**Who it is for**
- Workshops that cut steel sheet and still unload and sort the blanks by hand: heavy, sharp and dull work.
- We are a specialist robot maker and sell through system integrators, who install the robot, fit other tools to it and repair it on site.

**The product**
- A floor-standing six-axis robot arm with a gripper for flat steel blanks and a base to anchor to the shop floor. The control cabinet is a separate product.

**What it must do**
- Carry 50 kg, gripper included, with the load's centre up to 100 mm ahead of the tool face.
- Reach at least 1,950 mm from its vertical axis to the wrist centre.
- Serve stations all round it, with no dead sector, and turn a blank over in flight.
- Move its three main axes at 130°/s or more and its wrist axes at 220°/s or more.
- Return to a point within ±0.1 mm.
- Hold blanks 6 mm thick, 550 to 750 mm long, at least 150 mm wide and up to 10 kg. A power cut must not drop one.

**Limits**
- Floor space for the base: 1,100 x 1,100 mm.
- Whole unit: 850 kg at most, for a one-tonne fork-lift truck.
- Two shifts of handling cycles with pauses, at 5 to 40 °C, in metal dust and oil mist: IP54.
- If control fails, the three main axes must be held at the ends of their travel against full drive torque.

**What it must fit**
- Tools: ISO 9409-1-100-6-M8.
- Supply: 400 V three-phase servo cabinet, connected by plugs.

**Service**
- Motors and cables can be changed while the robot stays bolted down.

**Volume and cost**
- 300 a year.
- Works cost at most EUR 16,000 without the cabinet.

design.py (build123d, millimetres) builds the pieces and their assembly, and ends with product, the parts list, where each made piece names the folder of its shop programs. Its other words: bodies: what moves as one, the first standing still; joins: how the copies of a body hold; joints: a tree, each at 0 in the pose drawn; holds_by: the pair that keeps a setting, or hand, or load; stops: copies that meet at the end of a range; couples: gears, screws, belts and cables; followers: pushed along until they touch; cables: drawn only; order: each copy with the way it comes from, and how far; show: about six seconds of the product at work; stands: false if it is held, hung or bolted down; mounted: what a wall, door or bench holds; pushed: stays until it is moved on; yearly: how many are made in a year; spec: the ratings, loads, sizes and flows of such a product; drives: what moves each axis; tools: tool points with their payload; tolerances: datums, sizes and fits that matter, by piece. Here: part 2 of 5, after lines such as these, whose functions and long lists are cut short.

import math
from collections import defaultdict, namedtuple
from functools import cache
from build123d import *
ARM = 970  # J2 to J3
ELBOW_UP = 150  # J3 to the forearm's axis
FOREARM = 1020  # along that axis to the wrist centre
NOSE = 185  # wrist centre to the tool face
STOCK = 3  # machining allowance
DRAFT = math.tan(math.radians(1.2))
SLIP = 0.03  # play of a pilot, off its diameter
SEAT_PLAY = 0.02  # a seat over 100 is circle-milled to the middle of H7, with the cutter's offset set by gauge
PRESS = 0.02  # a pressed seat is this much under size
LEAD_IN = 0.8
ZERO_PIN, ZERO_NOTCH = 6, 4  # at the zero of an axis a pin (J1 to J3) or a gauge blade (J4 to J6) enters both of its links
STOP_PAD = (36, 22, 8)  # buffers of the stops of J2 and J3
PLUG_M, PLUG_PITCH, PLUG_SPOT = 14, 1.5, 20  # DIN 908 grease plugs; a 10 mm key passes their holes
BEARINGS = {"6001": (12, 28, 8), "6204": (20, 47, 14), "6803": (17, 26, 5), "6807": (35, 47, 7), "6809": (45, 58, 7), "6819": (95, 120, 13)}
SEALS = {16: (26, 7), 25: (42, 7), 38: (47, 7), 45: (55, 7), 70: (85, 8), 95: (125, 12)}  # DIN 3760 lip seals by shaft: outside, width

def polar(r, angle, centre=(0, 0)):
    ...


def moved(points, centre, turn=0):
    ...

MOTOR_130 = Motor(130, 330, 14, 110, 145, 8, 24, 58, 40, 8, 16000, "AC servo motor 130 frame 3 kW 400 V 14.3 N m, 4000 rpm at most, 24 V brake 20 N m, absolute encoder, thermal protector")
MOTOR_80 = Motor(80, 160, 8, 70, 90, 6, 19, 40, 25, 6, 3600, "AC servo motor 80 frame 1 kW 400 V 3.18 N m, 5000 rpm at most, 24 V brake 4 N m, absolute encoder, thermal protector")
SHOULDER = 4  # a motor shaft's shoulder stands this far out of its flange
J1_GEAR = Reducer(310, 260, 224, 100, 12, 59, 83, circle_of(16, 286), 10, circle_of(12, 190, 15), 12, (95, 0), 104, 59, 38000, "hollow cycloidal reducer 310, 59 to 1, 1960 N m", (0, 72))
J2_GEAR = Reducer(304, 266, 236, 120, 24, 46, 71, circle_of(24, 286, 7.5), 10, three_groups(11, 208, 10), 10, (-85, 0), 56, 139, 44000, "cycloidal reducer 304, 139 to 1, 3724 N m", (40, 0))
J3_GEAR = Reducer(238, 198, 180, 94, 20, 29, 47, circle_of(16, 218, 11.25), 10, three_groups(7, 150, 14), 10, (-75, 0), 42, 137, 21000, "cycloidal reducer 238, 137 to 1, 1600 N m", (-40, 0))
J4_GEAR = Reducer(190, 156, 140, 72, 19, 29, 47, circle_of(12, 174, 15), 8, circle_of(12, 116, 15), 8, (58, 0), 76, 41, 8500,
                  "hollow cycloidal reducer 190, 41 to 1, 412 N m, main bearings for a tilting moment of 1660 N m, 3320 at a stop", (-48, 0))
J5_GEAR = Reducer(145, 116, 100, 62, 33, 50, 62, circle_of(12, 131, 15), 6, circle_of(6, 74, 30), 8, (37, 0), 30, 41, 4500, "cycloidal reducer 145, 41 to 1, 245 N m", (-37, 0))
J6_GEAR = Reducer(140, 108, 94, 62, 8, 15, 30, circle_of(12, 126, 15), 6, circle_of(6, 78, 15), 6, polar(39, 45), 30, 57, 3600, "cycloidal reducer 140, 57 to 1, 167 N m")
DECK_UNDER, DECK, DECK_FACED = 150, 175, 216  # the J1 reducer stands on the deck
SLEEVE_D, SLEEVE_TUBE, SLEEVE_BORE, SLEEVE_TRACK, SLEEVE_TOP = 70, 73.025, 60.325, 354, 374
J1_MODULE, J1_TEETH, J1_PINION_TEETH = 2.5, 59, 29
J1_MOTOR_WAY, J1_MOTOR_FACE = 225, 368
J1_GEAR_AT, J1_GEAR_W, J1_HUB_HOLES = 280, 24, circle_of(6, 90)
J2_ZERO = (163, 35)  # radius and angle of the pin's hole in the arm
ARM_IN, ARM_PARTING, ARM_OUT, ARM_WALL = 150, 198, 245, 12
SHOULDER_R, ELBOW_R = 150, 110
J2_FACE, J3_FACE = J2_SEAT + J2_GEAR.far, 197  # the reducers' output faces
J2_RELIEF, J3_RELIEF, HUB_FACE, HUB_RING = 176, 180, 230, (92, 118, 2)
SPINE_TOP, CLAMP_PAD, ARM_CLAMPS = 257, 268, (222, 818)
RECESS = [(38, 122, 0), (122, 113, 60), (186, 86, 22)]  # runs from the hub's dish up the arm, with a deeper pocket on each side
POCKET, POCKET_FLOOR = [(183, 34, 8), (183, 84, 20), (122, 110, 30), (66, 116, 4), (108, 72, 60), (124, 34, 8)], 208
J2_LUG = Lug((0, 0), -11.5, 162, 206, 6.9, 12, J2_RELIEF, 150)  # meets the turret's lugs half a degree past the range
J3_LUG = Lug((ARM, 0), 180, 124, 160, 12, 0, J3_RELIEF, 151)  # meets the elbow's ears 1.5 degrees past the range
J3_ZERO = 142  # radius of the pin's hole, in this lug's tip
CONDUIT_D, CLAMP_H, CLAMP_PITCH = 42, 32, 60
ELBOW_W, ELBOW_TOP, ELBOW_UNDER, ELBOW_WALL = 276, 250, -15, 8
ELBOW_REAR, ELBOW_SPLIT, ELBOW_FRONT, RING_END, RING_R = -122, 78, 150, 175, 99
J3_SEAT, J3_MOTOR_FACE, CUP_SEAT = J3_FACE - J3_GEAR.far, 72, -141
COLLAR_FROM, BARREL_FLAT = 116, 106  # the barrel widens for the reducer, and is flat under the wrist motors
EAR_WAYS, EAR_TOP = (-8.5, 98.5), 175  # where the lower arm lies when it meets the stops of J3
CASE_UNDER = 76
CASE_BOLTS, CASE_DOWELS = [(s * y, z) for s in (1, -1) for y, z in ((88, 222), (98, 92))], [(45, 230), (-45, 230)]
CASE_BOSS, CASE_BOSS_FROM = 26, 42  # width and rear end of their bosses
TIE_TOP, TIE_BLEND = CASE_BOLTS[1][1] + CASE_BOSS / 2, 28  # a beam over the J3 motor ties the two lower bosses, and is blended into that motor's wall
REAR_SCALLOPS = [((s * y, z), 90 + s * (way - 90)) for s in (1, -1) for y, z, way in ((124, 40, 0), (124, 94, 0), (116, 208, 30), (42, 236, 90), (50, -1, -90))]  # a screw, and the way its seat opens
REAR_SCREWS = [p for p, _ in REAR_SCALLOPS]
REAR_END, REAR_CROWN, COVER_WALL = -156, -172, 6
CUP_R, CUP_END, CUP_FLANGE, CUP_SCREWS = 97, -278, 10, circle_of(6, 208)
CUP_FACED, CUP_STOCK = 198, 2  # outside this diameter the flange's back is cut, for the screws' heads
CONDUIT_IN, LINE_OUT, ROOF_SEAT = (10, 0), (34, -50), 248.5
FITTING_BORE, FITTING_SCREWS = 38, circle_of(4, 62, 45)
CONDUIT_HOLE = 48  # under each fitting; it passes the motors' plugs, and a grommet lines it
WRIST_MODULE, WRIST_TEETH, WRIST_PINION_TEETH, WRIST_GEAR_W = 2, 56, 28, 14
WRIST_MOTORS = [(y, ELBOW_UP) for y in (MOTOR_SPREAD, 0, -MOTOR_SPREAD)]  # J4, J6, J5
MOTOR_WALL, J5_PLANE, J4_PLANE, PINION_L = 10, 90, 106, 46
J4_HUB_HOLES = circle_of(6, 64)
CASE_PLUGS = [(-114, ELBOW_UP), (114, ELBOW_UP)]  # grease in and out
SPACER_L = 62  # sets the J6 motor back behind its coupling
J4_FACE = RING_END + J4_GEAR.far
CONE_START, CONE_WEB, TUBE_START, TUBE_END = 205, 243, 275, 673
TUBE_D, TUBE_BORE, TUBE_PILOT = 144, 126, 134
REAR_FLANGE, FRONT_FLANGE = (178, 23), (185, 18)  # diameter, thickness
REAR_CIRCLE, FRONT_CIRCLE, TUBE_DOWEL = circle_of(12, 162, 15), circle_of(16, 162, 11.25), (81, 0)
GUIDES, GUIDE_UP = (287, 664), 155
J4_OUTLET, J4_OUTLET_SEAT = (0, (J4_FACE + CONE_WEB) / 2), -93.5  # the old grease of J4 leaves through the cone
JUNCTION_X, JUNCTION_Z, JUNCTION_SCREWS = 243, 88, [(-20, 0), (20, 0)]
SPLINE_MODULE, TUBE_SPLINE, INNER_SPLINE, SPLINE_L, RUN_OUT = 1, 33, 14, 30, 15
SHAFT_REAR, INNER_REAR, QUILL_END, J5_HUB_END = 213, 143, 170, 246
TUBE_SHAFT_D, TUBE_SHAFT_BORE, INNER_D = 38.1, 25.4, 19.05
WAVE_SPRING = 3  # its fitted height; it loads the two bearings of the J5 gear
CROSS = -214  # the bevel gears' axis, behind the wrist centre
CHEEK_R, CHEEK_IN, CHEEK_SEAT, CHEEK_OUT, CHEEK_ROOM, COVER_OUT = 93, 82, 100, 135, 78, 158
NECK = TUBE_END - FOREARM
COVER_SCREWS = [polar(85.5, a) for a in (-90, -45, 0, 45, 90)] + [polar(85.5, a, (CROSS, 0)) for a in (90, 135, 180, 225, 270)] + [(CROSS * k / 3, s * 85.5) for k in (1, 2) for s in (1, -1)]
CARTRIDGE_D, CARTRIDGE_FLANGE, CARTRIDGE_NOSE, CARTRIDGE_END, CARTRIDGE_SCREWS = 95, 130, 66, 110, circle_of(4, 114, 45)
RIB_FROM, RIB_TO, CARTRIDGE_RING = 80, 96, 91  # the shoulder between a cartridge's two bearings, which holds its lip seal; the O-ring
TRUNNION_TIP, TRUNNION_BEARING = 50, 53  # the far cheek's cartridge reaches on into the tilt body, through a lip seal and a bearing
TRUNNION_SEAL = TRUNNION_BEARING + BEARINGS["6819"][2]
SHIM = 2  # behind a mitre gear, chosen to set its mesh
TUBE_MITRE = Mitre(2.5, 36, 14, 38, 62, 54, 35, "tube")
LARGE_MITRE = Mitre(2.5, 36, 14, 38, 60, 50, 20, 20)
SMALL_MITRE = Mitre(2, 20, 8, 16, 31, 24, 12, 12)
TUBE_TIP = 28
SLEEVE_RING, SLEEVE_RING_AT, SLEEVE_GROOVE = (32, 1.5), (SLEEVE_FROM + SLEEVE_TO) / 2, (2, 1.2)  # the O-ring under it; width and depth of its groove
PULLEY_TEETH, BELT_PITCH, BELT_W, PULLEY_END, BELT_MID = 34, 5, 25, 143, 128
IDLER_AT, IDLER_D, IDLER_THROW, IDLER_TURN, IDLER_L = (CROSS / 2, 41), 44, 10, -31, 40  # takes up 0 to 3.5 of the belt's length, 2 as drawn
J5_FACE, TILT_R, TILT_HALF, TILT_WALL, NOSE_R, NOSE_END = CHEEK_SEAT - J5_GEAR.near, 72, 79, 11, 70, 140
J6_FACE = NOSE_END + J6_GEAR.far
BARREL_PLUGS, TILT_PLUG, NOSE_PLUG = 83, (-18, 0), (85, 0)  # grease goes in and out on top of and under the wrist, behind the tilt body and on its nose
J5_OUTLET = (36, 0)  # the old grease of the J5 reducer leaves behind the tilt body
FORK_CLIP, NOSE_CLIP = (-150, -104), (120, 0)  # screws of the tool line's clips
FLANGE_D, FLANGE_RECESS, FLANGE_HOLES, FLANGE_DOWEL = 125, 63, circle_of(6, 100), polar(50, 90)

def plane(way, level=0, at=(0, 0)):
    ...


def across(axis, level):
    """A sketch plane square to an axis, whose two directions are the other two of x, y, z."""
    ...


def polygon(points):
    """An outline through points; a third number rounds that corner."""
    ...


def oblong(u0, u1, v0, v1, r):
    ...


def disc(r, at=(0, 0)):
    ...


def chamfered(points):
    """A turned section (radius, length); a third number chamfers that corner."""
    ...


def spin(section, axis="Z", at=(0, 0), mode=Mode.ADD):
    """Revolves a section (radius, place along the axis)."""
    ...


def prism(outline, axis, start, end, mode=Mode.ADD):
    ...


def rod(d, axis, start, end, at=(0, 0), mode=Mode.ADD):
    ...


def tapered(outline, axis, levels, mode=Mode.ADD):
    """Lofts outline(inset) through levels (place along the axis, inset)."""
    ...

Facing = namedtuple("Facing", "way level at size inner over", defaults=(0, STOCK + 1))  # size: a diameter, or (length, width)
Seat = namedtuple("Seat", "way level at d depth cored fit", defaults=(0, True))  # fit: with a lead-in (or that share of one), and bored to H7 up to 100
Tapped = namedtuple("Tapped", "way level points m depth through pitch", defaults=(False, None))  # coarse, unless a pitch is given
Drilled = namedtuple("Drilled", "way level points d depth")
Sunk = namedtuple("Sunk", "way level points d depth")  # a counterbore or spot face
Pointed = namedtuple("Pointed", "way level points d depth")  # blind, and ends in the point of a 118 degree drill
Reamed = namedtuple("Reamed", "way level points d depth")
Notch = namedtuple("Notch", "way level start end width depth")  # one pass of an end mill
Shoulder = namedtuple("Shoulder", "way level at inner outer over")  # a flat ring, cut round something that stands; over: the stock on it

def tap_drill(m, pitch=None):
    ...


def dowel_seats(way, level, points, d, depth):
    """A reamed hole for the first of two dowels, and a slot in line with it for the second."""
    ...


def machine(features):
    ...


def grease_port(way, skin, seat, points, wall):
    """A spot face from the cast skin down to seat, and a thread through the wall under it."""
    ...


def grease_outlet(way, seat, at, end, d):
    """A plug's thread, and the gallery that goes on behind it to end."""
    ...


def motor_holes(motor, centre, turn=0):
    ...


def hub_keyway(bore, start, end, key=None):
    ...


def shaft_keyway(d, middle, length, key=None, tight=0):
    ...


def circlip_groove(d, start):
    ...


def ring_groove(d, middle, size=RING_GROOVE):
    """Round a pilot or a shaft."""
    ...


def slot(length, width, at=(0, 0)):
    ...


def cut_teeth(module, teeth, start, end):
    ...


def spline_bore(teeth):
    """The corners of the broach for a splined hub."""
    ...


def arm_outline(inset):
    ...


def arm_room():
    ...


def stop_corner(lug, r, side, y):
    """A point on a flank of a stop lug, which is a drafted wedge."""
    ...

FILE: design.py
@cache
def arm_body():
    with BuildPart() as body:
        tapered(arm_outline, "Y", [(ARM_IN, 7), (ARM_IN + 6, 0.7), (ARM_PARTING, 0), (ARM_OUT - 9, 1.1), (ARM_OUT, 10)])
        spine = lambda i: polygon([(x, s * w, r) for s in (1, -1) for x, w, r in [(190 + i / 4, 92 - i, 12), (560, 82 - i, 600), (868 - i / 2, 88 - i, 12)][::s]])
        tapered(spine, "Y", [(ARM_OUT - 1, 0), (SPINE_TOP, 58)])
        for x in ARM_CLAMPS:
            tapered(lambda i: oblong(x - 21 + i, x + 21 - i, -46 + i, 46 - i, 12 - i), "Y", [(ARM_OUT - 3, 0), (CLAMP_PAD + STOCK, 2)])
        for x, r, relief, gear, face, dish in ((0, 216, J2_RELIEF, J2_GEAR, J2_FACE, 125), (ARM, 170, J3_RELIEF, J3_GEAR, J3_FACE, 94)):
            seat = gear.output / 2 - STOCK
            spin([(0, ARM_IN - 1), (r + 36, ARM_IN - 1), (r, relief, 20), (seat + 1, relief), (seat, face - STOCK, 2), (0, face - STOCK)], "Y", (x, 0), Mode.SUBTRACT)
            spin([(0, HUB_FACE), (dish, HUB_FACE, 4), (dish + 5, ARM_OUT + 2), (0, ARM_OUT + 2)], "Y", (x, 0), Mode.SUBTRACT)
        tapered(lambda i: polygon([(x - i, s * (z - i), r) for s in (1, -1) for x, z, r in RECESS[::s]]), "Y", [(HUB_FACE, 1), (ARM_OUT + 2, 0)], Mode.SUBTRACT)
        for s in (1, -1):
            pocket = lambda k: polygon([(x + k * (142 - x), s * (z + k * (72 - z)), r * (1 - k)) for x, z, r in POCKET])
            tapered(pocket, "Y", [(POCKET_FLOOR, 0.16), (POCKET_FLOOR + 4, 0.06), (HUB_FACE + 1, 0)], Mode.SUBTRACT)
        inner, outer, high = HUB_RING
        spin([(inner - 1, HUB_FACE - 1), (inner, HUB_FACE + high), (outer, HUB_FACE + high), (outer + 1, HUB_FACE - 1)], "Y")
        for lug in (J2_LUG, J3_LUG):
            section = lambda y, i: across("Y", y) * polygon([stop_corner(lug, r, s, y) for s in (1, -1) for r in (lug.start - i, lug.end + i)[::s]])
            loft([section(lug.root + 8, 0.8), section(lug.tip, 0)], ruled=True)
        star = polygon([(*p, r) for a in (0, 120, 240) for p, r in zip(moved([(29, -18), (76, -12), (76, 12), (29, 18)], (0, 0), a), (12, 6, 6, 12))])
        extrude(across("Y", HUB_FACE - 1) * star, amount=4, dir=(0, 1, 0))
    return body.part


J3_OUTPUT_SCREWS = moved(J3_GEAR.output_holes, (ARM, 0))
CLAMP_SCREWS = [(x, s * CLAMP_PITCH / 2) for x in ARM_CLAMPS for s in (1, -1)]
HUB_SINK = 11
J2_PLUGS, J3_PLUGS = [(0, 0), J2_GEAR.way], moved([(0, 0), J3_GEAR.way], (ARM, 0))  # grease in and out
ARM_TOOLING = [(x, s * z) for x, z in ((ARM_CLAMPS[0], 11), (ARM_CLAMPS[1] + 7, 18)) for s in (1, -1)]  # for the fixture, under the conduit clamps
ARM_FIRST = [Pointed("+Y", CLAMP_PAD + STOCK, ARM_TOOLING, 16, 10), Drilled("+Y", CLAMP_PAD - 7, ARM_TOOLING, 8.5, CLAMP_PAD - 7 - J3_RELIEF)]
ARM_CUTS = [
    *[cut for x, relief, gear, face in ((0, J2_RELIEF, J2_GEAR, J2_FACE), (ARM, J3_RELIEF, J3_GEAR, J3_FACE)) for cut in (
        Seat("-Y", relief, (x, 0), gear.output + SEAT_PLAY, face - relief),
        Reamed("-Y", face, moved([gear.dowel], (x, 0)), 8, 13))],
    Reamed("-Y", J2_RELIEF, [polar(*J2_ZERO)], ZERO_PIN, 9),
    Reamed("-Y", J3_LUG.tip, [(ARM - J3_ZERO, 0)], ZERO_PIN, 7),
    Sunk("+Y", HUB_FACE + HUB_RING[2], J2_GEAR.output_holes, 17, HUB_RING[2] + HUB_SINK),
    Sunk("+Y", HUB_FACE, J3_OUTPUT_SCREWS, 17, HUB_SINK),
    Drilled("+Y", HUB_FACE - HUB_SINK, J2_GEAR.output_holes + J3_OUTPUT_SCREWS, 11, HUB_FACE - HUB_SINK - J2_FACE + 1),
    *grease_port("+Y", HUB_FACE + 3, HUB_FACE + 2, J2_PLUGS, HUB_FACE + 2 - J2_FACE),
    *grease_port("+Y", HUB_FACE, HUB_FACE - 1, J3_PLUGS, HUB_FACE - 1 - J3_FACE),  # the plugs on the axes also open the way to the motors' draw bolts
    Tapped("+Y", HUB_FACE, [(142, 15), (142, -15)], 6, 12),
    *[Facing("+Y", CLAMP_PAD, (x, 0), (46, 96)) for x in ARM_CLAMPS],
    Tapped("+Y", CLAMP_PAD, CLAMP_SCREWS, 6, 15),
]


def make_lower_arm():
    with BuildPart() as arm:
        add(arm_body())
        add(arm_room(), mode=Mode.SUBTRACT)
        machine(ARM_FIRST + ARM_CUTS)
    return arm.part


def elbow_corners(inset, under=ELBOW_UNDER, corner=30):
    w = ELBOW_W / 2 - inset
    return [(-w, under + inset, max(corner - inset, 4)), (w, under + inset, max(corner - inset, 4)), (w, ELBOW_TOP - inset, 70 - inset), (-w, ELBOW_TOP - inset, 70 - inset)]


def elbow_outline(*sizes):
    return polygon(elbow_corners(*sizes))


@cache
def elbow_room():
    """For the three wrist motors, and across it the tunnel of the J3 motor."""
    with BuildPart() as room:
        prism(elbow_outline(ELBOW_WALL + 1, 74, 16), "X", -20, ELBOW_SPLIT + STOCK)
        prism(elbow_outline(ELBOW_WALL + 1, ELBOW_UNDER + 14), "X", ELBOW_REAR - STOCK, -10)
        for r, start, end in ((ELBOW_R - 2, J3_MOTOR_FACE - STOCK, J3_SEAT), (J3_GEAR.flange / 2 - 1, COLLAR_FROM, J3_SEAT), (ELBOW_R - 1, CUP_SEAT, CUP_SEAT + 22)):
            prism(disc(r).cut(oblong(-r, r, BARREL_FLAT, 2 * r, 0)), "Y", start, end, Mode.SUBTRACT)
        wall, front, side, heel = J3_MOTOR_FACE - STOCK, ELBOW_SPLIT + STOCK, CASE_BOLTS[1][0], CASE_BOSS_FROM - TIE_BLEND - 2
        tie = [(front, -side), (front, side), (heel, side), (heel, wall), (CASE_BOSS_FROM, wall, TIE_BLEND), (CASE_BOSS_FROM, -side)]
        prism(polygon(tie), "Z", CASE_UNDER, TIE_TOP, Mode.SUBTRACT)
        r, m = J3_GEAR.pilot / 2 - STOCK, MOTOR_130.pilot / 2 - STOCK
        spin([(0, CUP_SEAT - STOCK), (94, CUP_SEAT - STOCK), (94, CUP_SEAT + 22), (100, CUP_SEAT + 30), (100, J3_MOTOR_FACE - STOCK, 6), (0, J3_MOTOR_FACE - STOCK)], "Y")
        for y, z in CASE_BOLTS + CASE_DOWELS:
            out = (math.copysign(32, y), 0) if z < ELBOW_UP else polar(32, math.degrees(math.atan2(z - ELBOW_UP, y)))
            prism(slot(58, CASE_BOSS).rotate(Axis.Z, math.degrees(math.atan2(out[1], out[0]))).translate((y + out[0] / 2, z + out[1] / 2, 0)), "X", CASE_BOSS_FROM, ELBOW_SPLIT + STOCK + 1, Mode.SUBTRACT)
        for p in REAR_SCREWS:
            rod(24, "X", ELBOW_REAR - STOCK - 1, ELBOW_REAR + 22, p, Mode.SUBTRACT)
        spin([(0, J3_MOTOR_FACE - STOCK - 1), (m, J3_MOTOR_FACE - STOCK - 1), (m, 100), (r - 4, 100), (r, 104), (r, J3_SEAT + STOCK), (0, J3_SEAT + STOCK)], "Y")
    return room.part


@cache
def elbow_body():
    with BuildPart() as body:
        tapered(elbow_outline, "X", [(ELBOW_REAR - STOCK, 2.2), (0, 0), (ELBOW_SPLIT + STOCK, 1.5)])
        spin([(0, CUP_SEAT - STOCK), (ELBOW_R, CUP_SEAT - STOCK), (ELBOW_R, COLLAR_FROM - 12), (J3_GEAR.flange / 2, COLLAR_FROM), (J3_GEAR.flange / 2, J3_SEAT + STOCK), (0, J3_SEAT + STOCK)], "Y")
        face, end = J3_LUG.half + STOP_PAD[2], J3_LUG.end - 2
        for way, s, root in zip(EAR_WAYS, (1, -1), (COLLAR_FROM - 12, ELBOW_W / 2 - 6)):
            ear = lambda *inner: polygon(moved([(u, s * v) for u, v in ((inner[0], face), (end, face), (end - 12, face + 36), (inner[1], face + 42))], (0, 0), way))
            prism(ear(104, 86), "Y", root, J3_SEAT - 1)
            prism(ear(J3_LUG.start - 1, J3_LUG.start - 15), "Y", J3_SEAT - 2, EAR_TOP)
        prism(oblong(-12, 12, -J3_ZERO - 11, -ELBOW_R, 8), "Y", J3_SEAT - 24, J3_SEAT - 4)  # for the zero pin
    return body.part


J3_CASE_SCREWS = [p for p in J3_GEAR.case_holes if p[1] < 100]  # none under the wrist motors
ELBOW_CUTS = [
    Facing("+Y", J3_SEAT, (0, 0), J3_GEAR.flange + 4, J3_GEAR.pilot - 10),
    Seat("+Y", J3_SEAT, (0, 0), J3_GEAR.pilot + SEAT_PLAY, 46, J3_GEAR.pilot - 2 * STOCK),
    Seat("+Y", 100, (0, 0), MOTOR_130.pilot + SEAT_PLAY, 100 - J3_MOTOR_FACE + STOCK, MOTOR_130.pilot - 2 * STOCK),
    Tapped("+Y", J3_SEAT, J3_CASE_SCREWS, 10, 25),
    Reamed("+Y", J3_SEAT - 4, [(0, -J3_ZERO)], ZERO_PIN, 21),
    Facing("-Y", CUP_SEAT, (0, 0), 2 * ELBOW_R + 6, 180),
    Tapped("-Y", CUP_SEAT, CUP_SCREWS, 5, 13),
    Facing("-Y", J3_MOTOR_FACE, (0, 0), 170, 100),
    Tapped("-Y", J3_MOTOR_FACE, motor_holes(MOTOR_130, (0, 0)), 8, 18),
    Facing("+X", ELBOW_SPLIT, (0, (ELBOW_TOP + CASE_UNDER) / 2), (ELBOW_W + 36, ELBOW_TOP - CASE_UNDER + 4), 0, 16),
    Tapped("+X", ELBOW_SPLIT, CASE_BOLTS, 12, 25),
    Reamed("+X", ELBOW_SPLIT, CASE_DOWELS, 8, 13),
    Facing("-X", ELBOW_REAR, (0, (ELBOW_TOP + ELBOW_UNDER) / 2), (ELBOW_W + 4, ELBOW_TOP - ELBOW_UNDER + 4)),
    Tapped("-X", ELBOW_REAR, REAR_SCREWS, 6, 13),
    Sunk("+Z", ELBOW_TOP + 1, [CONDUIT_IN], 76, ELBOW_TOP + 1 - ROOF_SEAT),
    Seat("+Z", ROOF_SEAT, CONDUIT_IN, CONDUIT_HOLE, 9),
    Tapped("+Z", ROOF_SEAT, moved(FITTING_SCREWS, CONDUIT_IN), 5, 9, True),
    Sunk("+Z", ELBOW_TOP + 1, [LINE_OUT], 20, ELBOW_TOP + 1 - ROOF_SEAT),
    Tapped("+Z", ROOF_SEAT, [LINE_OUT], 12, 9, True, 1.5),
]


def make_elbow_housing():
    with BuildPart() as housing:
        add(elbow_body())
        add(elbow_room(), mode=Mode.SUBTRACT)
        machine(ELBOW_CUTS)
    return housing.part


J4_AT, CASE_PARTING = (0, ELBOW_UP), ELBOW_FRONT - 6


def gear_case_room():
    with BuildPart() as room:
        floor = ELBOW_SPLIT + MOTOR_WALL
        prism(oblong(-125, 125, ELBOW_UP - 42, ELBOW_UP + 42, 10), "X", floor, ELBOW_FRONT - 10)
        prism(oblong(-64, 64, ELBOW_UP - 64, ELBOW_UP + 64, 50), "X", floor, ELBOW_FRONT - 10)
        rod(124, "X", floor + 1, ELBOW_FRONT + 1, J4_AT)
        rod(J4_GEAR.pilot - 2 * STOCK, "X", ELBOW_FRONT - 2, RING_END + STOCK, J4_AT)
        for p in WRIST_MOTORS:
            rod(MOTOR_80.pilot - 2 * STOCK, "X", ELBOW_SPLIT - STOCK, floor + 1, p)
    return room.part


@cache
def gear_case_body():
    with BuildPart() as body:
        tapered(lambda i: elbow_outline(i, CASE_UNDER - 1.5, 14), "X", [(ELBOW_SPLIT - STOCK, 2.4), (CASE_PARTING, 1), (ELBOW_FRONT - 2, 2.6), (ELBOW_FRONT, 7)])
        spin([(0, 112), (76, 112), (RING_R - 2.7, 138, 6), (RING_R - 2.5, CASE_PARTING), (RING_R - 3.5, RING_END + STOCK), (0, RING_END + STOCK)], "X", J4_AT)
    return body.part


BOLT_SEAT = 136
GEAR_CASE_CUTS = [
    Facing("-X", ELBOW_SPLIT, (0, (ELBOW_TOP + CASE_UNDER) / 2), (ELBOW_W + 4, ELBOW_TOP - CASE_UNDER + 4)),
    *[Seat("-X", ELBOW_SPLIT, p, MOTOR_80.pilot, MOTOR_WALL, MOTOR_80.pilot - 2 * STOCK) for p in WRIST_MOTORS],
    Tapped("-X", ELBOW_SPLIT, [q for p in WRIST_MOTORS for q in motor_holes(MOTOR_80, p)], 6, MOTOR_WALL, True),
    *dowel_seats("-X", ELBOW_SPLIT, CASE_DOWELS, 8, 13),
    Facing("+X", RING_END, J4_AT, 2 * RING_R + 2, J4_GEAR.pilot - 10),
    Seat("+X", RING_END, J4_AT, J4_GEAR.pilot + SEAT_PLAY, 26, J4_GEAR.pilot - 2 * STOCK),
    Tapped("+X", RING_END, moved(J4_GEAR.case_holes, J4_AT), 8, 19),
    Sunk("+X", ELBOW_FRONT, CASE_BOLTS, 20, ELBOW_FRONT - BOLT_SEAT),
    *grease_port("+X", ELBOW_FRONT, ELBOW_FRONT - 1, CASE_PLUGS, 9),
    Notch("+X", RING_END, (0, ELBOW_UP + RING_R - 4), (0, ELBOW_UP + RING_R + 1), ZERO_NOTCH, 8),
    Drilled("-X", ELBOW_SPLIT, CASE_BOLTS, 13.5, BOLT_SEAT - ELBOW_SPLIT),
]


def make_gear_case():
    with BuildPart() as case:
        add(gear_case_body())
        add(gear_case_room(), mode=Mode.SUBTRACT)
        machine(GEAR_CASE_CUTS)
    return case.part


REAR_SEAT = ELBOW_REAR - 12


@cache
def rear_cover_body():
    with BuildPart() as body:
        tapered(elbow_outline, "X", [(ELBOW_REAR + STOCK, 2), (REAR_END + 9, 3.5), (REAR_END + 3, 6), (REAR_END, 12), (REAR_CROWN, 62)])
    return body.part


def rear_cover_room():
    with BuildPart() as room:
        tapered(elbow_outline, "X", [(ELBOW_REAR + STOCK, 22), (REAR_END + 12, 23.5), (REAR_END + 5, 28), (REAR_CROWN + COVER_WALL + 1, 64)])
    return room.part


REAR_COVER_CUTS = [
    Facing("+X", ELBOW_REAR, (0, (ELBOW_TOP + ELBOW_UNDER) / 2), (ELBOW_W + 4, ELBOW_TOP - ELBOW_UNDER + 4)),
    *[Notch("-X", REAR_END - 3, p, polar(14, way, p), 11.1, REAR_SEAT - REAR_END + 3) for p, way in REAR_SCALLOPS],
    Drilled("+X", ELBOW_REAR, REAR_SCREWS, 6.6, ELBOW_REAR - REAR_SEAT),
]


def make_rear_cover():
    with BuildPart() as cover:
        add(rear_cover_body())
        add(rear_cover_room(), mode=Mode.SUBTRACT)
        machine(REAR_COVER_CUTS)
    return cover.part


CUP_RIM = CUP_SEAT + STOCK


@cache
def motor_cover_body():
    with BuildPart() as body:
        back = CUP_SEAT - CUP_FLANGE - CUP_STOCK
        spin([(0, CUP_RIM), (ELBOW_R, CUP_RIM), (ELBOW_R - 0.4, back, 1), (CUP_R + 1, back, 1), (CUP_R - 2, CUP_END, 18), (0, CUP_END)], "Y")
    return body.part


def motor_cover_room():
    with BuildPart() as room:
        r = CUP_R - COVER_WALL
        spin([(0, CUP_RIM), (r + 1, CUP_RIM), (r - 2, CUP_END + COVER_WALL, 12), (0, CUP_END + COVER_WALL)], "Y")
    return room.part


MOTOR_COVER_CUTS = [
    Facing("+Y", CUP_SEAT, (0, 0), 2 * ELBOW_R + 4, 176),
    Shoulder("-Y", CUP_SEAT - CUP_FLANGE, (0, 0), CUP_FACED, 2 * ELBOW_R + 4, CUP_STOCK + 2),
    Drilled("+Y", CUP_SEAT, CUP_SCREWS, 5.5, CUP_FLANGE + CUP_STOCK),
]

def make_motor_cover():
    with BuildPart() as cover:
        add(motor_cover_body())
        add(motor_cover_room(), mode=Mode.SUBTRACT)
        machine(MOTOR_COVER_CUTS)
    return cover.part


def cheek_outline(inset):
    return slot(2 * (CHEEK_R - inset) - CROSS, 2 * (CHEEK_R - inset), (CROSS / 2, 0))


CHEEK_BORES = [("+Y", 1, 0, J5_GEAR.pilot + SEAT_PLAY, J5_GEAR.flange + 3), ("+Y", 1, CROSS, CARTRIDGE_D, CARTRIDGE_FLANGE + 4),
               ("-Y", -1, 0, CARTRIDGE_D, CARTRIDGE_FLANGE + 4), ("-Y", -1, CROSS, CARTRIDGE_D, CARTRIDGE_FLANGE + 4)]


@cache
def wrist_room():
    with BuildPart() as room:
        spin([(0, -64), (74, -64, 12), (74, 64, 12), (0, 64)], "Y", (CROSS, 0))
        r = CARTRIDGE_D / 2 - STOCK
        spin([(0, NECK - STOCK), (TUBE_PILOT / 2 - STOCK, NECK - STOCK), (TUBE_PILOT / 2 - STOCK, CROSS - CHEEK_SEAT - STOCK), (r, CROSS - CHEEK_SEAT - STOCK), (r, CROSS), (0, CROSS)], "X")
        for s in (1, -1):
            tapered(cheek_outline, "Y", [(s * (CHEEK_SEAT + 2), CHEEK_R - CHEEK_ROOM + 3), (s * (CHEEK_SEAT + 5), CHEEK_R - CHEEK_ROOM + 0.5), (s * (CHEEK_OUT + STOCK), CHEEK_R - CHEEK_ROOM)])
        for _, s, x, d, _ in CHEEK_BORES:
            rod(d - 2 * STOCK, "Y", s * 60, s * (CHEEK_SEAT + 4), (x, 0))
    return room.part


@cache
def wrist_body():
    with BuildPart() as body:
        for s in (1, -1):
            tapered(cheek_outline, "Y", [(s * (CHEEK_IN - 1), 4), (s * (CHEEK_IN + 6), 0), (s * (CHEEK_OUT + STOCK), 0)])
        gap = [(s * y, z) for s in (1, -1) for y, z in [(CHEEK_IN + 100 * DRAFT, -100), (CHEEK_IN, 0), (CHEEK_IN + 100 * DRAFT, 100)][::s]]
        prism(polygon(gap), "X", CROSS - 100, 100, Mode.SUBTRACT)
        spin([(0, -90), (91, -90), (84, -60, 60), (84, 60, 60), (91, 90), (0, 90)], "Y", (CROSS, 0))
        r = FRONT_FLANGE[0] / 2
        spin([(0, NECK - STOCK), (r, NECK - STOCK), (r, NECK + 26, 8), (86, NECK + 44, 40), (82, CROSS), (0, CROSS)], "X")
    return body.part


WRIST_CUTS = [
    Facing("-X", NECK, (0, 0), FRONT_FLANGE[0] + 4, TUBE_PILOT - 10),
    Seat("-X", NECK, (0, 0), TUBE_PILOT, CROSS - CHEEK_SEAT - NECK, CARTRIDGE_D - 10),
    Seat("-X", CROSS - CHEEK_SEAT, (0, 0), CARTRIDGE_D, 44, CARTRIDGE_D - 2 * STOCK),
    Tapped("-X", NECK, FRONT_CIRCLE, 8, 19),
    Reamed("-X", NECK, [TUBE_DOWEL], 6, 9),
    Tapped("-X", CROSS - CHEEK_SEAT, CARTRIDGE_SCREWS, 6, 12),
    *[cut for way, s in (("+Y", 1), ("-Y", -1)) for cut in (
        Facing(way, s * CHEEK_OUT, (CROSS / 2, 0), (2 * CHEEK_R - CROSS + 4, 2 * CHEEK_R + 4)),
        Tapped(way, s * CHEEK_OUT, COVER_SCREWS, 5, 13),
        Sunk(way, s * (CHEEK_SEAT + 3), [IDLER_AT], 24, 3),
        Tapped(way, s * CHEEK_SEAT, [IDLER_AT], 6, 11.5))],
    *[cut for way, s, x, d, room in CHEEK_BORES for cut in (
        Seat(way, s * (CHEEK_SEAT + 3), (x, 0), room, 3, d - 2 * STOCK, False),
        Seat(way, s * CHEEK_SEAT, (x, 0), d, 37 if x else 19, d - 2 * STOCK),
        Tapped(way, s * CHEEK_SEAT, moved(CARTRIDGE_SCREWS, (x, 0)) if d == CARTRIDGE_D else J5_GEAR.case_holes, 6, 12))],
    *[cut for way, s in (("+Z", 1), ("-Z", -1)) for cut in (Sunk(way, s * (BARREL_PLUGS + 2), [(CROSS, 0)], PLUG_SPOT, 2), Tapped(way, s * BARREL_PLUGS, [(CROSS, 0)], PLUG_M, 10, True, PLUG_PITCH))],
    Tapped("+Z", CHEEK_R, [FORK_CLIP], 5, 9),
    Notch("+Z", CHEEK_R, (0, -CHEEK_IN - 16), (0, -CHEEK_IN), ZERO_NOTCH, 3),
]


def make_wrist_housing():
    with BuildPart() as housing:
        add(wrist_body())
        add(wrist_room(), mode=Mode.SUBTRACT)
        machine(WRIST_CUTS)
    return housing.part


COVER_SEAT = CHEEK_OUT + 10


@cache
def wrist_cover_body():
    with BuildPart() as body:
        tapered(cheek_outline, "Y", [(CHEEK_OUT - STOCK, 0), (COVER_OUT, 0.7)])
        fillet(body.faces().sort_by(Axis.Y)[-1].edges(), 7)
    return body.part


def wrist_cover_room():
    with BuildPart() as room:
        wall = CHEEK_R - CHEEK_ROOM
        tapered(cheek_outline, "Y", [(CHEEK_OUT - STOCK, wall), (COVER_OUT - COVER_WALL - 3, wall + 0.7), (COVER_OUT - COVER_WALL, wall + 4)])
    return room.part


WRIST_COVER_CUTS = [
    Facing("-Y", CHEEK_OUT, (CROSS / 2, 0), (2 * CHEEK_R - CROSS + 4, 2 * CHEEK_R + 4)),
    Sunk("+Y", COVER_OUT, COVER_SCREWS, 10, COVER_OUT - COVER_SEAT),
    Drilled("-Y", CHEEK_OUT, COVER_SCREWS, 5.5, COVER_SEAT - CHEEK_OUT),
]


def make_wrist_cover():
    with BuildPart() as cover:
        add(wrist_cover_body())
        add(wrist_cover_room(), mode=Mode.SUBTRACT)
        machine(WRIST_COVER_CUTS)
    return cover.part


@cache
def tilt_room():
    with BuildPart() as room:
        rod(2 * (TILT_R - TILT_WALL), "Y", 9 - TRUNNION_BEARING, 23)
        split(bisect_by=plane("-X", 18))
        fillet(room.edges(), 6)
        end, r = TILT_HALF + STOCK, BEARINGS["6819"][1] / 2 - STOCK
        spin([(0, -end), (r, -end), (r, -TRUNNION_BEARING - STOCK), (51.5, -TRUNNION_BEARING - STOCK), (51, -40, 8), (27, -36), (27, 23, 8), (0, 23)], "Y")
        r = J5_GEAR.output / 2 - STOCK
        spin([(0, J5_FACE + STOCK), (r, J5_FACE + STOCK, 2), (r, end), (0, end)], "Y")
        r = J6_GEAR.pilot / 2 - STOCK
        spin([(0, 0), (20.5, 0), (20.5, 56), (40, 58, 8), (r, 102), (r, NOSE_END + STOCK), (0, NOSE_END + STOCK)], "X")
    return room.part


@cache
def tilt_body():
    with BuildPart() as body:
        rod(2 * TILT_R, "Y", -TILT_HALF - STOCK, TILT_HALF + STOCK)
        spin([(0, 0), (NOSE_R - 3, 0), (NOSE_R - 3, 100, 30), (NOSE_R, 112, 30), (NOSE_R, NOSE_END + STOCK), (0, NOSE_END + STOCK)], "X")
    return body.part


J6_SHOULDER = SMALL_MITRE.back + SHIM - 0.5
J5_OUTLET_THREAD, J5_GALLERY = grease_outlet("-X", 1 - TILT_R, J5_OUTLET, J5_GEAR.way[0] + 4, 10)
TILT_CUTS = [
    Facing("+Y", TILT_HALF, (0, 0), 2 * TILT_R + 4, J5_GEAR.output - 10),
    Seat("+Y", TILT_HALF, (0, 0), J5_GEAR.output, TILT_HALF - J5_FACE),
    Tapped("+Y", J5_FACE, J5_GEAR.output_holes, 8, 16),
    Reamed("+Y", J5_FACE, [J5_GEAR.dowel], 6, 9),
    Drilled("+Y", J5_FACE, [(0, 0)], 10, J5_FACE - 23),  # leads grease to the J5 reducer
    Notch("+Y", NOSE_R, (NOSE_END - 20, 0), (NOSE_END, 0), 8, 1.5),  # the sighting mark of J6
    Facing("-Y", -TILT_HALF, (0, 0), 2 * TILT_R + 4, 100),
    Seat("-Y", -TILT_HALF, (0, 0), SEALS[CARTRIDGE_D][0] - PRESS, TILT_HALF - TRUNNION_SEAL, 110),
    Seat("-Y", -TRUNNION_SEAL, (0, 0), BEARINGS["6819"][1] + 0.05, BEARINGS["6819"][2], 98, 0.5),
    Seat("-Y", -TRUNNION_BEARING, (0, 0), 113, 2, 98, False),
    Facing("+X", NOSE_END, (0, 0), 2 * NOSE_R + 4, J6_GEAR.pilot - 10),
    Seat("+X", NOSE_END, (0, 0), J6_GEAR.pilot + SEAT_PLAY, 34, J6_GEAR.pilot - 2 * STOCK),
    Seat("+X", 57, (0, 0), BEARINGS["6204"][1], 57 - J6_SHOULDER, 41),  # the bearing slides in
    Seat("+X", J6_SHOULDER, (0, 0), 44, J6_SHOULDER - 11, 41, False),
    Tapped("+X", NOSE_END, J6_GEAR.case_holes, 6, 13),
    Sunk("-X", -TILT_R, [TILT_PLUG, J5_OUTLET], PLUG_SPOT, 1),
    J5_OUTLET_THREAD,
    Tapped("-X", 1 - TILT_R, [TILT_PLUG], PLUG_M, TILT_WALL, True, PLUG_PITCH),
    *grease_port("+Z", NOSE_R - 3, NOSE_R - 4, [NOSE_PLUG], 21),
    Notch("+Z", TILT_R, (0, -TILT_HALF), (0, 14 - TILT_HALF), ZERO_NOTCH, 2.5),
    Notch("+Z", NOSE_R, (NOSE_END - 12, 0), (NOSE_END, 0), ZERO_NOTCH, 2.5),
    Sunk("-Y", -NOSE_R, [NOSE_CLIP], 30, 1),
    Tapped("-Y", 1 - NOSE_R, [NOSE_CLIP], 5, 9),
]
# From the mitre gears' room to the J6 reducer, and from the J5 reducer to its outlet
GREASE_WAYS = [Drilled("+X", 58, [(-32, 0)], 8, 33), J5_GALLERY, Pointed("+Y", J5_FACE, [J5_GEAR.way], 8, J5_FACE - J5_OUTLET[0])]


def make_tilt_body():
    with BuildPart() as body:
        add(tilt_body())
        add(tilt_room(), mode=Mode.SUBTRACT)
        machine(TILT_CUTS + GREASE_WAYS)
    return body.part


# ================================================================ turned pieces
# Sections are (radius, length) with a chamfer as a third number: along the outside from the low end, and back through the bore.
C = 0.5
TUBE_R, PILOT_R = TUBE_D / 2, (TUBE_PILOT - 4 * SLIP) / 2
REAR_BACK, FRONT_BACK = TUBE_START + REAR_FLANGE[1], TUBE_END - FRONT_FLANGE[1]
FOREARM_TUBE = [(TUBE_BORE / 2, TUBE_START - 5), (PILOT_R, TUBE_START - 5, C), (PILOT_R, TUBE_START), (REAR_FLANGE[0] / 2, TUBE_START, 1), (REAR_FLANGE[0] / 2, REAR_BACK, C), (TUBE_R, REAR_BACK),
                (TUBE_R, FRONT_BACK), (FRONT_FLANGE[0] / 2, FRONT_BACK, C), (FRONT_FLANGE[0] / 2, TUBE_END, 1), (PILOT_R, TUBE_END), (PILOT_R, TUBE_END + 5, C), (TUBE_BORE / 2, TUBE_END + 5)]
GUIDE_TIP, GUIDE_SEATS = 76, [flange[0] / 2 - 1 for flange in (REAR_FLANGE, FRONT_FLANGE)]
FOREARM_TUBE_CUTS = [
    Drilled("-Z", TUBE_START, REAR_CIRCLE, 9, REAR_FLANGE[1]), Reamed("-Z", TUBE_START, [TUBE_DOWEL], 6, 9),
    Drilled("+Z", TUBE_END, FRONT_CIRCLE, 9, FRONT_FLANGE[1]), Reamed("+Z", TUBE_END, [TUBE_DOWEL], 6, 9),
    *[cut for x, seat in zip(GUIDES, GUIDE_SEATS) for cut in (Sunk("+Y", seat + 1, [(0, x)], 16, 1), Tapped("+Y", seat, [(0, x)], 8, seat - GUIDE_TIP + 2))],
]


def make_forearm_tube():
    with BuildPart() as tube:
        spin(chamfered(FOREARM_TUBE))
        machine(FOREARM_TUBE_CUTS)
    return tube.part


FRONT_BEARING, SPRING_SEAT, CONE_SEAL = J4_FACE + 1, J4_FACE + 1 + BEARINGS["6809"][2] + WAVE_SPRING, CONE_WEB - SEALS[45][1]
SEAL_SEAT, SLIDE_SEAT, CONE_SEAT = (SEALS[45][0] - PRESS) / 2, (BEARINGS["6809"][1] + 0.02) / 2, (J4_GEAR.output + SEAT_PLAY) / 2
FOREARM_CONE = [(CONE_SEAT, CONE_START, LEAD_IN), (RING_R, CONE_START, 1), (RING_R, J4_FACE), (REAR_FLANGE[0] / 2, TUBE_START - 12), (REAR_FLANGE[0] / 2, TUBE_START, 1),
                (TUBE_PILOT / 2, TUBE_START, LEAD_IN), (TUBE_PILOT / 2, CONE_WEB), (SEAL_SEAT, CONE_WEB, C), (SEAL_SEAT, CONE_SEAL), (25.5, CONE_SEAL), (25.5, SPRING_SEAT),
                (SLIDE_SEAT, SPRING_SEAT), (SLIDE_SEAT, J4_FACE, LEAD_IN), (CONE_SEAT, J4_FACE)]
J4_SUMP = (2 - J4_GEAR.bore / 2, 0)  # ahead of the reducer's input
J4_OUTLET_THREAD, J4_GALLERY = grease_outlet("-X", J4_OUTLET_SEAT, J4_OUTLET, J4_SUMP[0], 10)
FOREARM_CONE_WAYS = [J4_GALLERY, Pointed("-Z", J4_FACE, [J4_SUMP, J4_GEAR.way], 7, J4_OUTLET[1] - J4_FACE)]
FOREARM_CONE_CUTS = [
    Drilled("-Z", J4_FACE, J4_GEAR.output_holes, 9, CONE_WEB - J4_FACE), Tapped("+Z", TUBE_START, REAR_CIRCLE, 8, 19), Reamed("+Z", TUBE_START, [TUBE_DOWEL], 6, 9),
    Reamed("-Z", J4_FACE, [J4_GEAR.dowel], 6, 9),
    Facing("+Y", JUNCTION_Z, (0, (CONE_START + TUBE_START) / 2), (100, 74), 0, 12), Tapped("+Y", JUNCTION_Z, [(v, JUNCTION_X + u) for u, v in JUNCTION_SCREWS], 4, 10),
    Notch("+Y", JUNCTION_Z, (0, CONE_START), (0, CONE_START + 7), ZERO_NOTCH, 2.5),
    Sunk("-X", -RING_R, [J4_OUTLET], PLUG_SPOT, RING_R + J4_OUTLET_SEAT), J4_OUTLET_THREAD,
]


def make_forearm_cone():
    with BuildPart() as cone:
        spin(chamfered(FOREARM_CONE))
        machine(FOREARM_CONE_CUTS + FOREARM_CONE_WAYS)
    return cone.part


CABLE_SLEEVE = [(SLEEVE_BORE / 2, DECK_UNDER, 1.5), (SLEEVE_D / 2 + 0.025, DECK_UNDER, 1), (SLEEVE_D / 2 + 0.025, DECK), (SLEEVE_TUBE / 2, DECK), (SLEEVE_TUBE / 2, SLEEVE_TRACK),
                (SLEEVE_D / 2, SLEEVE_TRACK), (SLEEVE_D / 2, SLEEVE_TOP, 1.5), (SLEEVE_BORE / 2, SLEEVE_TOP, 1.5)]


def make_cable_sleeve():
    with BuildPart() as sleeve:
        spin(chamfered(CABLE_SLEEVE))
    return sleeve.part


def tip(module, teeth):
    return module * (teeth / 2 + 1)


J1_RECESS = 3
CENTRE_GEAR = [(J1_GEAR.bore / 2, 0, LEAD_IN), (tip(J1_MODULE, J1_TEETH), 0, C), (tip(J1_MODULE, J1_TEETH), J1_GEAR_W, C), (38, J1_GEAR_W, C), (38, J1_RECESS), (J1_GEAR.bore / 2, J1_RECESS)]
CENTRE_GEAR_CUTS = [Sunk("+Z", J1_GEAR_W, J1_HUB_HOLES, 11, 7), Drilled("+Z", J1_GEAR_W - 7, J1_HUB_HOLES, 6.6, J1_GEAR_W - 7 - J1_RECESS)]


def make_centre_gear():
    with BuildPart() as gear:
        spin(chamfered(CENTRE_GEAR))
        cut_teeth(J1_MODULE, J1_TEETH, 0, J1_GEAR_W)
        machine(CENTRE_GEAR_CUTS)
    return gear.part


J1_PINION_L, J1_PINION_SEAT = J1_MOTOR_FACE - SHOULDER - J1_GEAR_AT, MOTOR_130.reach - SHOULDER + 1
J1_PINION_FROM = J1_PINION_L - J1_GEAR_W - 2
J1_PINION = [(12, 0, C), (24, 0, 1), (24, J1_PINION_FROM), (tip(J1_MODULE, J1_PINION_TEETH), J1_PINION_FROM, C), (tip(J1_MODULE, J1_PINION_TEETH), J1_PINION_L, C),
             (17, J1_PINION_L, C), (17, J1_PINION_SEAT), (12, J1_PINION_SEAT)]


def make_j1_pinion():
    with BuildPart() as pinion:
        spin(chamfered(J1_PINION))
        cut_teeth(J1_MODULE, J1_PINION_TEETH, J1_PINION_FROM, J1_PINION_L)
        hub_keyway(24, 0, J1_PINION_SEAT)
    return pinion.part


PINION_FROM = J5_PLANE - ELBOW_SPLIT - SHOULDER
PINION_TO, PINION_TIP, GEAR_TIP = PINION_FROM + WRIST_GEAR_W, tip(WRIST_MODULE, WRIST_PINION_TEETH), tip(WRIST_MODULE, WRIST_TEETH)
WRIST_PINION = [(9.5, 0, C), (17, 0, C), (17, PINION_FROM), (PINION_TIP, PINION_FROM, C), (PINION_TIP, PINION_TO, C), (17, PINION_TO), (17, PINION_L, C), (9.5, PINION_L, C)]


def make_wrist_pinion():  # serves J5 one way round and J4 the other
    with BuildPart() as pinion:
        spin(chamfered(WRIST_PINION))
        cut_teeth(WRIST_MODULE, WRIST_PINION_TEETH, PINION_FROM, PINION_TO)
        hub_keyway(19, 0, PINION_L)
    return pinion.part


J4_SHAFT_END = J4_PLANE + WRIST_GEAR_W - 2
J4_WHEEL = [(26, J4_PLANE, C), (GEAR_TIP, J4_PLANE, C), (GEAR_TIP, J4_PLANE + WRIST_GEAR_W, C), (45, J4_PLANE + WRIST_GEAR_W), (45, J4_SHAFT_END + 4, C),
            (J4_GEAR.bore / 2, J4_SHAFT_END + 4, LEAD_IN), (J4_GEAR.bore / 2, J4_SHAFT_END), (26, J4_SHAFT_END)]
J4_WHEEL_CUTS = [Sunk("-Z", J4_PLANE, J4_HUB_HOLES, 8, 5), Drilled("-Z", J4_PLANE + 5, J4_HUB_HOLES, 4.5, J4_SHAFT_END - J4_PLANE - 5)]


def make_j4_gear():
    with BuildPart() as gear:
        spin(chamfered(J4_WHEEL))
        cut_teeth(WRIST_MODULE, WRIST_TEETH, J4_PLANE, J4_PLANE + WRIST_GEAR_W)
        machine(J4_WHEEL_CUTS)
    return gear.part


def tight_bore(teeth):
    """The radius of the hole that a spline is broached from."""
    return SPLINE_MODULE * (teeth / 2 - 0.75)


REAR_BEARING, J5_JOURNAL, J5_HUB_BORE, J5_SPLINE = ELBOW_SPLIT + MOTOR_WALL - BEARINGS["6809"][2], 45.01, 36, J5_HUB_END - SPLINE_L
REAR_SEAL = REAR_BEARING - 1 - SEALS[45][1]
J5_HUB_START = REAR_SEAL - 2
J5_WHEEL = [(J5_HUB_BORE / 2, J5_HUB_START, C), (J5_JOURNAL / 2, J5_HUB_START, 1), (J5_JOURNAL / 2, J5_PLANE - 2), (24, J5_PLANE - 2), (24, J5_PLANE), (GEAR_TIP, J5_PLANE, C), (GEAR_TIP, J5_PLANE + WRIST_GEAR_W, C),
            (24, J5_PLANE + WRIST_GEAR_W), (24, FRONT_BEARING), (J5_JOURNAL / 2, FRONT_BEARING), (J5_JOURNAL / 2, J5_HUB_END, 1), (tight_bore(TUBE_SPLINE), J5_HUB_END, 3), (tight_bore(TUBE_SPLINE), J5_SPLINE), (J5_HUB_BORE / 2, J5_SPLINE)]


def make_j5_gear():  # its hub runs right through J4, in a bearing and a lip seal at each end, and so closes the gear case
    with BuildPart() as gear:
        spin(chamfered(J5_WHEEL))
        cut_teeth(WRIST_MODULE, WRIST_TEETH, J5_PLANE, J5_PLANE + WRIST_GEAR_W)
        prism(polygon(spline_bore(TUBE_SPLINE)), "Z", J5_SPLINE, J5_HUB_END, Mode.SUBTRACT)
    return gear.part


def neck(teeth, start):
    """Room for the hob to run out behind a spline."""
    r = NECKS[teeth] / 2
    spin([(r, start), (r + 4, start), (r + 4, start + RUN_OUT), (r, start + RUN_OUT)], mode=Mode.SUBTRACT)


NECKS = {teeth: SPLINE_MODULE * (teeth - 2.6) for teeth in (TUBE_SPLINE, INNER_SPLINE)}
APEX = FOREARM + CROSS
TUBE_SHOULDER, SHAFT_FRONT, CIRCLIP_AT = APEX - RIB_TO - BEARINGS["6807"][2], APEX - TUBE_TIP, APEX - SMALL_MITRE.back - SHIM
INNER_SHOULDER, INNER_FRONT = CIRCLIP_AT - BEARINGS["6001"][2], APEX - SMALL_MITRE.front - 0.5
NOSE_BORE = BEARINGS["6001"][1]
NOSE_SEAT = (NOSE_BORE + SLIP) / 2  # this ring lies between a shoulder and a circlip, and retaining compound takes up its end play
INNER_TRACK = 16  # a lip seal behind that bearing closes the tube
INNER_SEAL, INNER_SEAL_SEAT = INNER_SHOULDER - 1 - SEALS[INNER_TRACK][1], (SEALS[INNER_TRACK][0] - PRESS) / 2
TRACK_FROM = INNER_SEAL - 3
TUBE_RELIEF, TUBE_RELIEF_AT = (3.15, 1.15), APEX - TUBE_MITRE.front - 1  # width and depth of the groove that the nut's thread runs out in, under the mitre gear
TAIL_SEAT, TAIL_BEARING = (BEARINGS["6803"][1] + 0.02) / 2, SHAFT_REAR + 2  # this ring slides
TUBE_NECK, INNER_NECK, TAIL_SHOULDER = J5_HUB_END + 2, INNER_REAR + SPLINE_L, TAIL_BEARING + BEARINGS["6803"][2]
TUBE_SHAFT = [(TAIL_SEAT, SHAFT_REAR, C), (tip(SPLINE_MODULE, TUBE_SPLINE), SHAFT_REAR, 2.5), (tip(SPLINE_MODULE, TUBE_SPLINE), TUBE_NECK + RUN_OUT), (TUBE_SHAFT_D / 2, TUBE_NECK + RUN_OUT),
              (TUBE_SHAFT_D / 2, TUBE_SHOULDER), (17.5, TUBE_SHOULDER), (17.5, SHAFT_FRONT, C), (NOSE_SEAT, SHAFT_FRONT, C), (NOSE_SEAT, INNER_SHOULDER), (INNER_SEAL_SEAT, INNER_SHOULDER, 0.3),
              (INNER_SEAL_SEAT, INNER_SEAL), (TUBE_SHAFT_BORE / 2, INNER_SEAL - 1), (TUBE_SHAFT_BORE / 2, TAIL_SHOULDER + 3), (TAIL_SEAT, TAIL_SHOULDER + 2)]
TUBE_KEY = (35, APEX - 52, 18, "tube")


def make_tube_shaft():  # drives J5
    with BuildPart() as shaft:
        spin(chamfered(TUBE_SHAFT))
        neck(TUBE_SPLINE, TUBE_NECK)
        cut_teeth(SPLINE_MODULE, TUBE_SPLINE, SHAFT_REAR, TUBE_NECK)
        ring_groove(TUBE_MITRE.bore, TUBE_RELIEF_AT, TUBE_RELIEF)
        ring_groove(TUBE_MITRE.bore, APEX - SLEEVE_RING_AT, SLEEVE_GROOVE)
        circlip_groove(NOSE_BORE, CIRCLIP_AT)
        shaft_keyway(*TUBE_KEY)
    return shaft.part


INNER_SHAFT = [(0, INNER_REAR), (tip(SPLINE_MODULE, INNER_SPLINE), INNER_REAR, 3), (tip(SPLINE_MODULE, INNER_SPLINE), TAIL_BEARING - 1), (8.505, TAIL_BEARING), (8.505, TAIL_SHOULDER), (INNER_D / 2, TAIL_SHOULDER),
               (INNER_D / 2, TRACK_FROM), (INNER_TRACK / 2, TRACK_FROM), (INNER_TRACK / 2, INNER_SHOULDER, LEAD_IN), (6, INNER_SHOULDER), (6, INNER_FRONT, C), (0, INNER_FRONT)]
SMALL_KEY = 24
INNER_KEY = (12, APEX - SMALL_KEY, 10)
INNER_THREAD = Tapped("+Z", INNER_FRONT, [(0, 0)], 4, 12)


def make_inner_shaft():  # drives J6; on its two bearings it whirls at 7500 rpm, over twice its top speed
    with BuildPart() as shaft:
        spin(chamfered(INNER_SHAFT))
        neck(INNER_SPLINE, INNER_NECK)
        cut_teeth(SPLINE_MODULE, INNER_SPLINE, INNER_REAR, INNER_NECK)
        shaft_keyway(*INNER_KEY)
        machine([INNER_THREAD])
    return shaft.part


J6_MOTOR_FACE = ELBOW_SPLIT - SPACER_L
QUILL_START, QUILL_HUB, QUILL_SEAT, QUILL_BORE, QUILL_SPLINE = J6_MOTOR_FACE + SHOULDER, 40, 38, 17.5, QUILL_END - SPLINE_L
QUILL = [(9.5, QUILL_START, C), (QUILL_HUB / 2, QUILL_START, C), (QUILL_HUB / 2, QUILL_START + QUILL_SEAT + 2), (13, QUILL_START + QUILL_SEAT + 9), (13, QUILL_END, 1), (tight_bore(INNER_SPLINE), QUILL_END, 3),
         (tight_bore(INNER_SPLINE), QUILL_SPLINE), (QUILL_BORE / 2, QUILL_SPLINE), (QUILL_BORE / 2, QUILL_START + QUILL_SEAT), (9.5, QUILL_START + QUILL_SEAT)]
QUILL_RELIEF = (25.6, QUILL_START + QUILL_SEAT - 6, QUILL_START + QUILL_SEAT)  # the keyway runs out in this groove: diameter, from, to
QUILL_SCREW = Tapped("+X", QUILL_HUB / 2, [(0, QUILL_START + 18)], 6, 8, True)  # bears on the key


def make_quill():  # sits fast on the J6 motor, and takes the inner shaft's spline
    with BuildPart() as quill:
        spin(chamfered(QUILL))
        prism(polygon(spline_bore(INNER_SPLINE)), "Z", QUILL_SPLINE, QUILL_END, Mode.SUBTRACT)
        rod(QUILL_RELIEF[0], "Z", *QUILL_RELIEF[1:], mode=Mode.SUBTRACT)
        hub_keyway(19, QUILL_START, QUILL_RELIEF[1])
        machine([QUILL_SCREW])
    return quill.part


SHAFT_TIP, PULLEY_KEY, COLLAR_R = PULLEY_END - 0.5, 126, 13.5
COLLAR_AT = LARGE_MITRE.back + SHIM
CROSS_OUTER = [(10, COLLAR_AT), (COLLAR_R, COLLAR_AT), (COLLAR_R, CARTRIDGE_NOSE), (10, CARTRIDGE_NOSE), (10, SHAFT_TIP, C), (0, SHAFT_TIP)]
J5_CROSS_SHAFT = [(0, LARGE_MITRE.front + 0.5), (10, LARGE_MITRE.front + 0.5, C), *CROSS_OUTER]
J6_CROSS_SHAFT = [(0, SMALL_MITRE.front + 0.5), (6, SMALL_MITRE.front + 0.5, C), (6, SMALL_MITRE.back + SHIM), (10, SMALL_MITRE.back + SHIM), *CROSS_OUTER]
J5_CROSS_KEYS, J6_CROSS_KEYS = [(20, 50, 20), (20, PULLEY_KEY, 20)], [(12, SMALL_KEY, 10), (20, PULLEY_KEY, 20)]
J5_CROSS_CUTS = [Tapped("+Z", SHAFT_TIP, [(0, 0)], 6, 15), Tapped("-Z", LARGE_MITRE.front + 0.5, [(0, 0)], 6, 15)]
J6_CROSS_CUTS = [J5_CROSS_CUTS[0], Tapped("-Z", SMALL_MITRE.front + 0.5, [(0, 0)], 4, 12)]


def cross_shaft(section, keys, cuts):
    with BuildPart() as shaft:
        spin(chamfered(section))
        for key in keys:
            shaft_keyway(*key)
        machine(cuts)
    return shaft.part


def make_j5_cross_shaft():
    return cross_shaft(J5_CROSS_SHAFT, J5_CROSS_KEYS, J5_CROSS_CUTS)


def make_j6_cross_shaft():
    return cross_shaft(J6_CROSS_SHAFT, J6_CROSS_KEYS, J6_CROSS_CUTS)


SEAT_R, BODY_R = (BEARINGS["6204"][1] - PRESS) / 2, (CARTRIDGE_D - 0.02) / 2
LIP_R, LIP_SEAT = (SEALS[25][0] - PRESS) / 2, RIB_FROM + 1 + SEALS[25][1]
CARTRIDGE = [(SEAT_R, CARTRIDGE_NOSE, C), (BODY_R, CARTRIDGE_NOSE, 1), (BODY_R, CHEEK_SEAT), (CARTRIDGE_FLANGE / 2, CHEEK_SEAT, C), (CARTRIDGE_FLANGE / 2, CARTRIDGE_END, C),
             (SEAT_R, CARTRIDGE_END, C), (SEAT_R, RIB_TO), (20, RIB_TO), (20, LIP_SEAT), (LIP_R, LIP_SEAT), (LIP_R, RIB_FROM, C), (SEAT_R, RIB_FROM)]
CARTRIDGE_CUTS = [Drilled("+Z", CARTRIDGE_END, CARTRIDGE_SCREWS, 6.6, CARTRIDGE_END - CHEEK_SEAT),
                  Tapped("+Z", CARTRIDGE_END, moved(CARTRIDGE_SCREWS[::2], (0, 0), 45), 6, CARTRIDGE_END - CHEEK_SEAT, True)]  # to jack it out


def make_cartridge():
    with BuildPart() as cartridge:
        spin(chamfered(CARTRIDGE))
        ring_groove(CARTRIDGE_D, CARTRIDGE_RING)
        machine(CARTRIDGE_CUTS)
    return cartridge.part


TRUNNION_HOLLOW = 38
TRUNNION = [(TRUNNION_HOLLOW, TRUNNION_TIP, C), (BODY_R - 1.2, TRUNNION_TIP), (BODY_R, TRUNNION_BEARING), *CARTRIDGE[2:], (SEAT_R, CARTRIDGE_NOSE, C), (TRUNNION_HOLLOW, CARTRIDGE_NOSE)]


def make_trunnion():  # a steel cartridge, hardened and ground where the tilt body's lip seal and bearing run
    with BuildPart() as trunnion:
        spin(chamfered(TRUNNION))
        ring_groove(CARTRIDGE_D, CARTRIDGE_RING)
        machine(CARTRIDGE_CUTS)
    return trunnion.part


FLANGE_T, FLANGE_FLOOR, PLUG_CORE = NOSE - J6_FACE, 6, tap_drill(PLUG_M, PLUG_PITCH)
FLANGE_PLUG_SEAT = FLANGE_FLOOR + 3.5  # the grease plug's head lies under the floor of the ISO 9409 recess, clear of a tool's spigot
TOOL_FLANGE = [(FLANGE_RECESS / 2, 0, LEAD_IN), (FLANGE_D / 2, 0, 1), (FLANGE_D / 2, FLANGE_T + 5, 1), (J6_GEAR.output / 2, FLANGE_T + 5, LEAD_IN), (J6_GEAR.output / 2, FLANGE_T),
               (PLUG_CORE / 2, FLANGE_T), (PLUG_CORE / 2, FLANGE_PLUG_SEAT), (PLUG_SPOT / 2, FLANGE_PLUG_SEAT), (PLUG_SPOT / 2, FLANGE_FLOOR, C), (FLANGE_RECESS / 2, FLANGE_FLOOR)]
TOOL_FLANGE_CUTS = [Sunk("-Z", 0, J6_GEAR.output_holes, 11, 7), Drilled("-Z", 7, J6_GEAR.output_holes, 6.6, FLANGE_T - 7), Tapped("-Z", 0, FLANGE_HOLES, 8, 10.5), Reamed("-Z", 0, [FLANGE_DOWEL], 8, 9),
                    Reamed("-Z", 0, [J6_GEAR.dowel], 6, FLANGE_T + 1), Tapped("-Z", FLANGE_PLUG_SEAT, [(0, 0)], PLUG_M, FLANGE_T - FLANGE_PLUG_SEAT, True, PLUG_PITCH),
                    Notch("-Z", 0, (0, FLANGE_D / 2 - 1), (0, FLANGE_D / 2 + 1), ZERO_NOTCH, 8)]


def make_tool_flange():
    with BuildPart() as flange:
        spin(chamfered(TOOL_FLANGE))
        machine(TOOL_FLANGE_CUTS)
    return flange.part
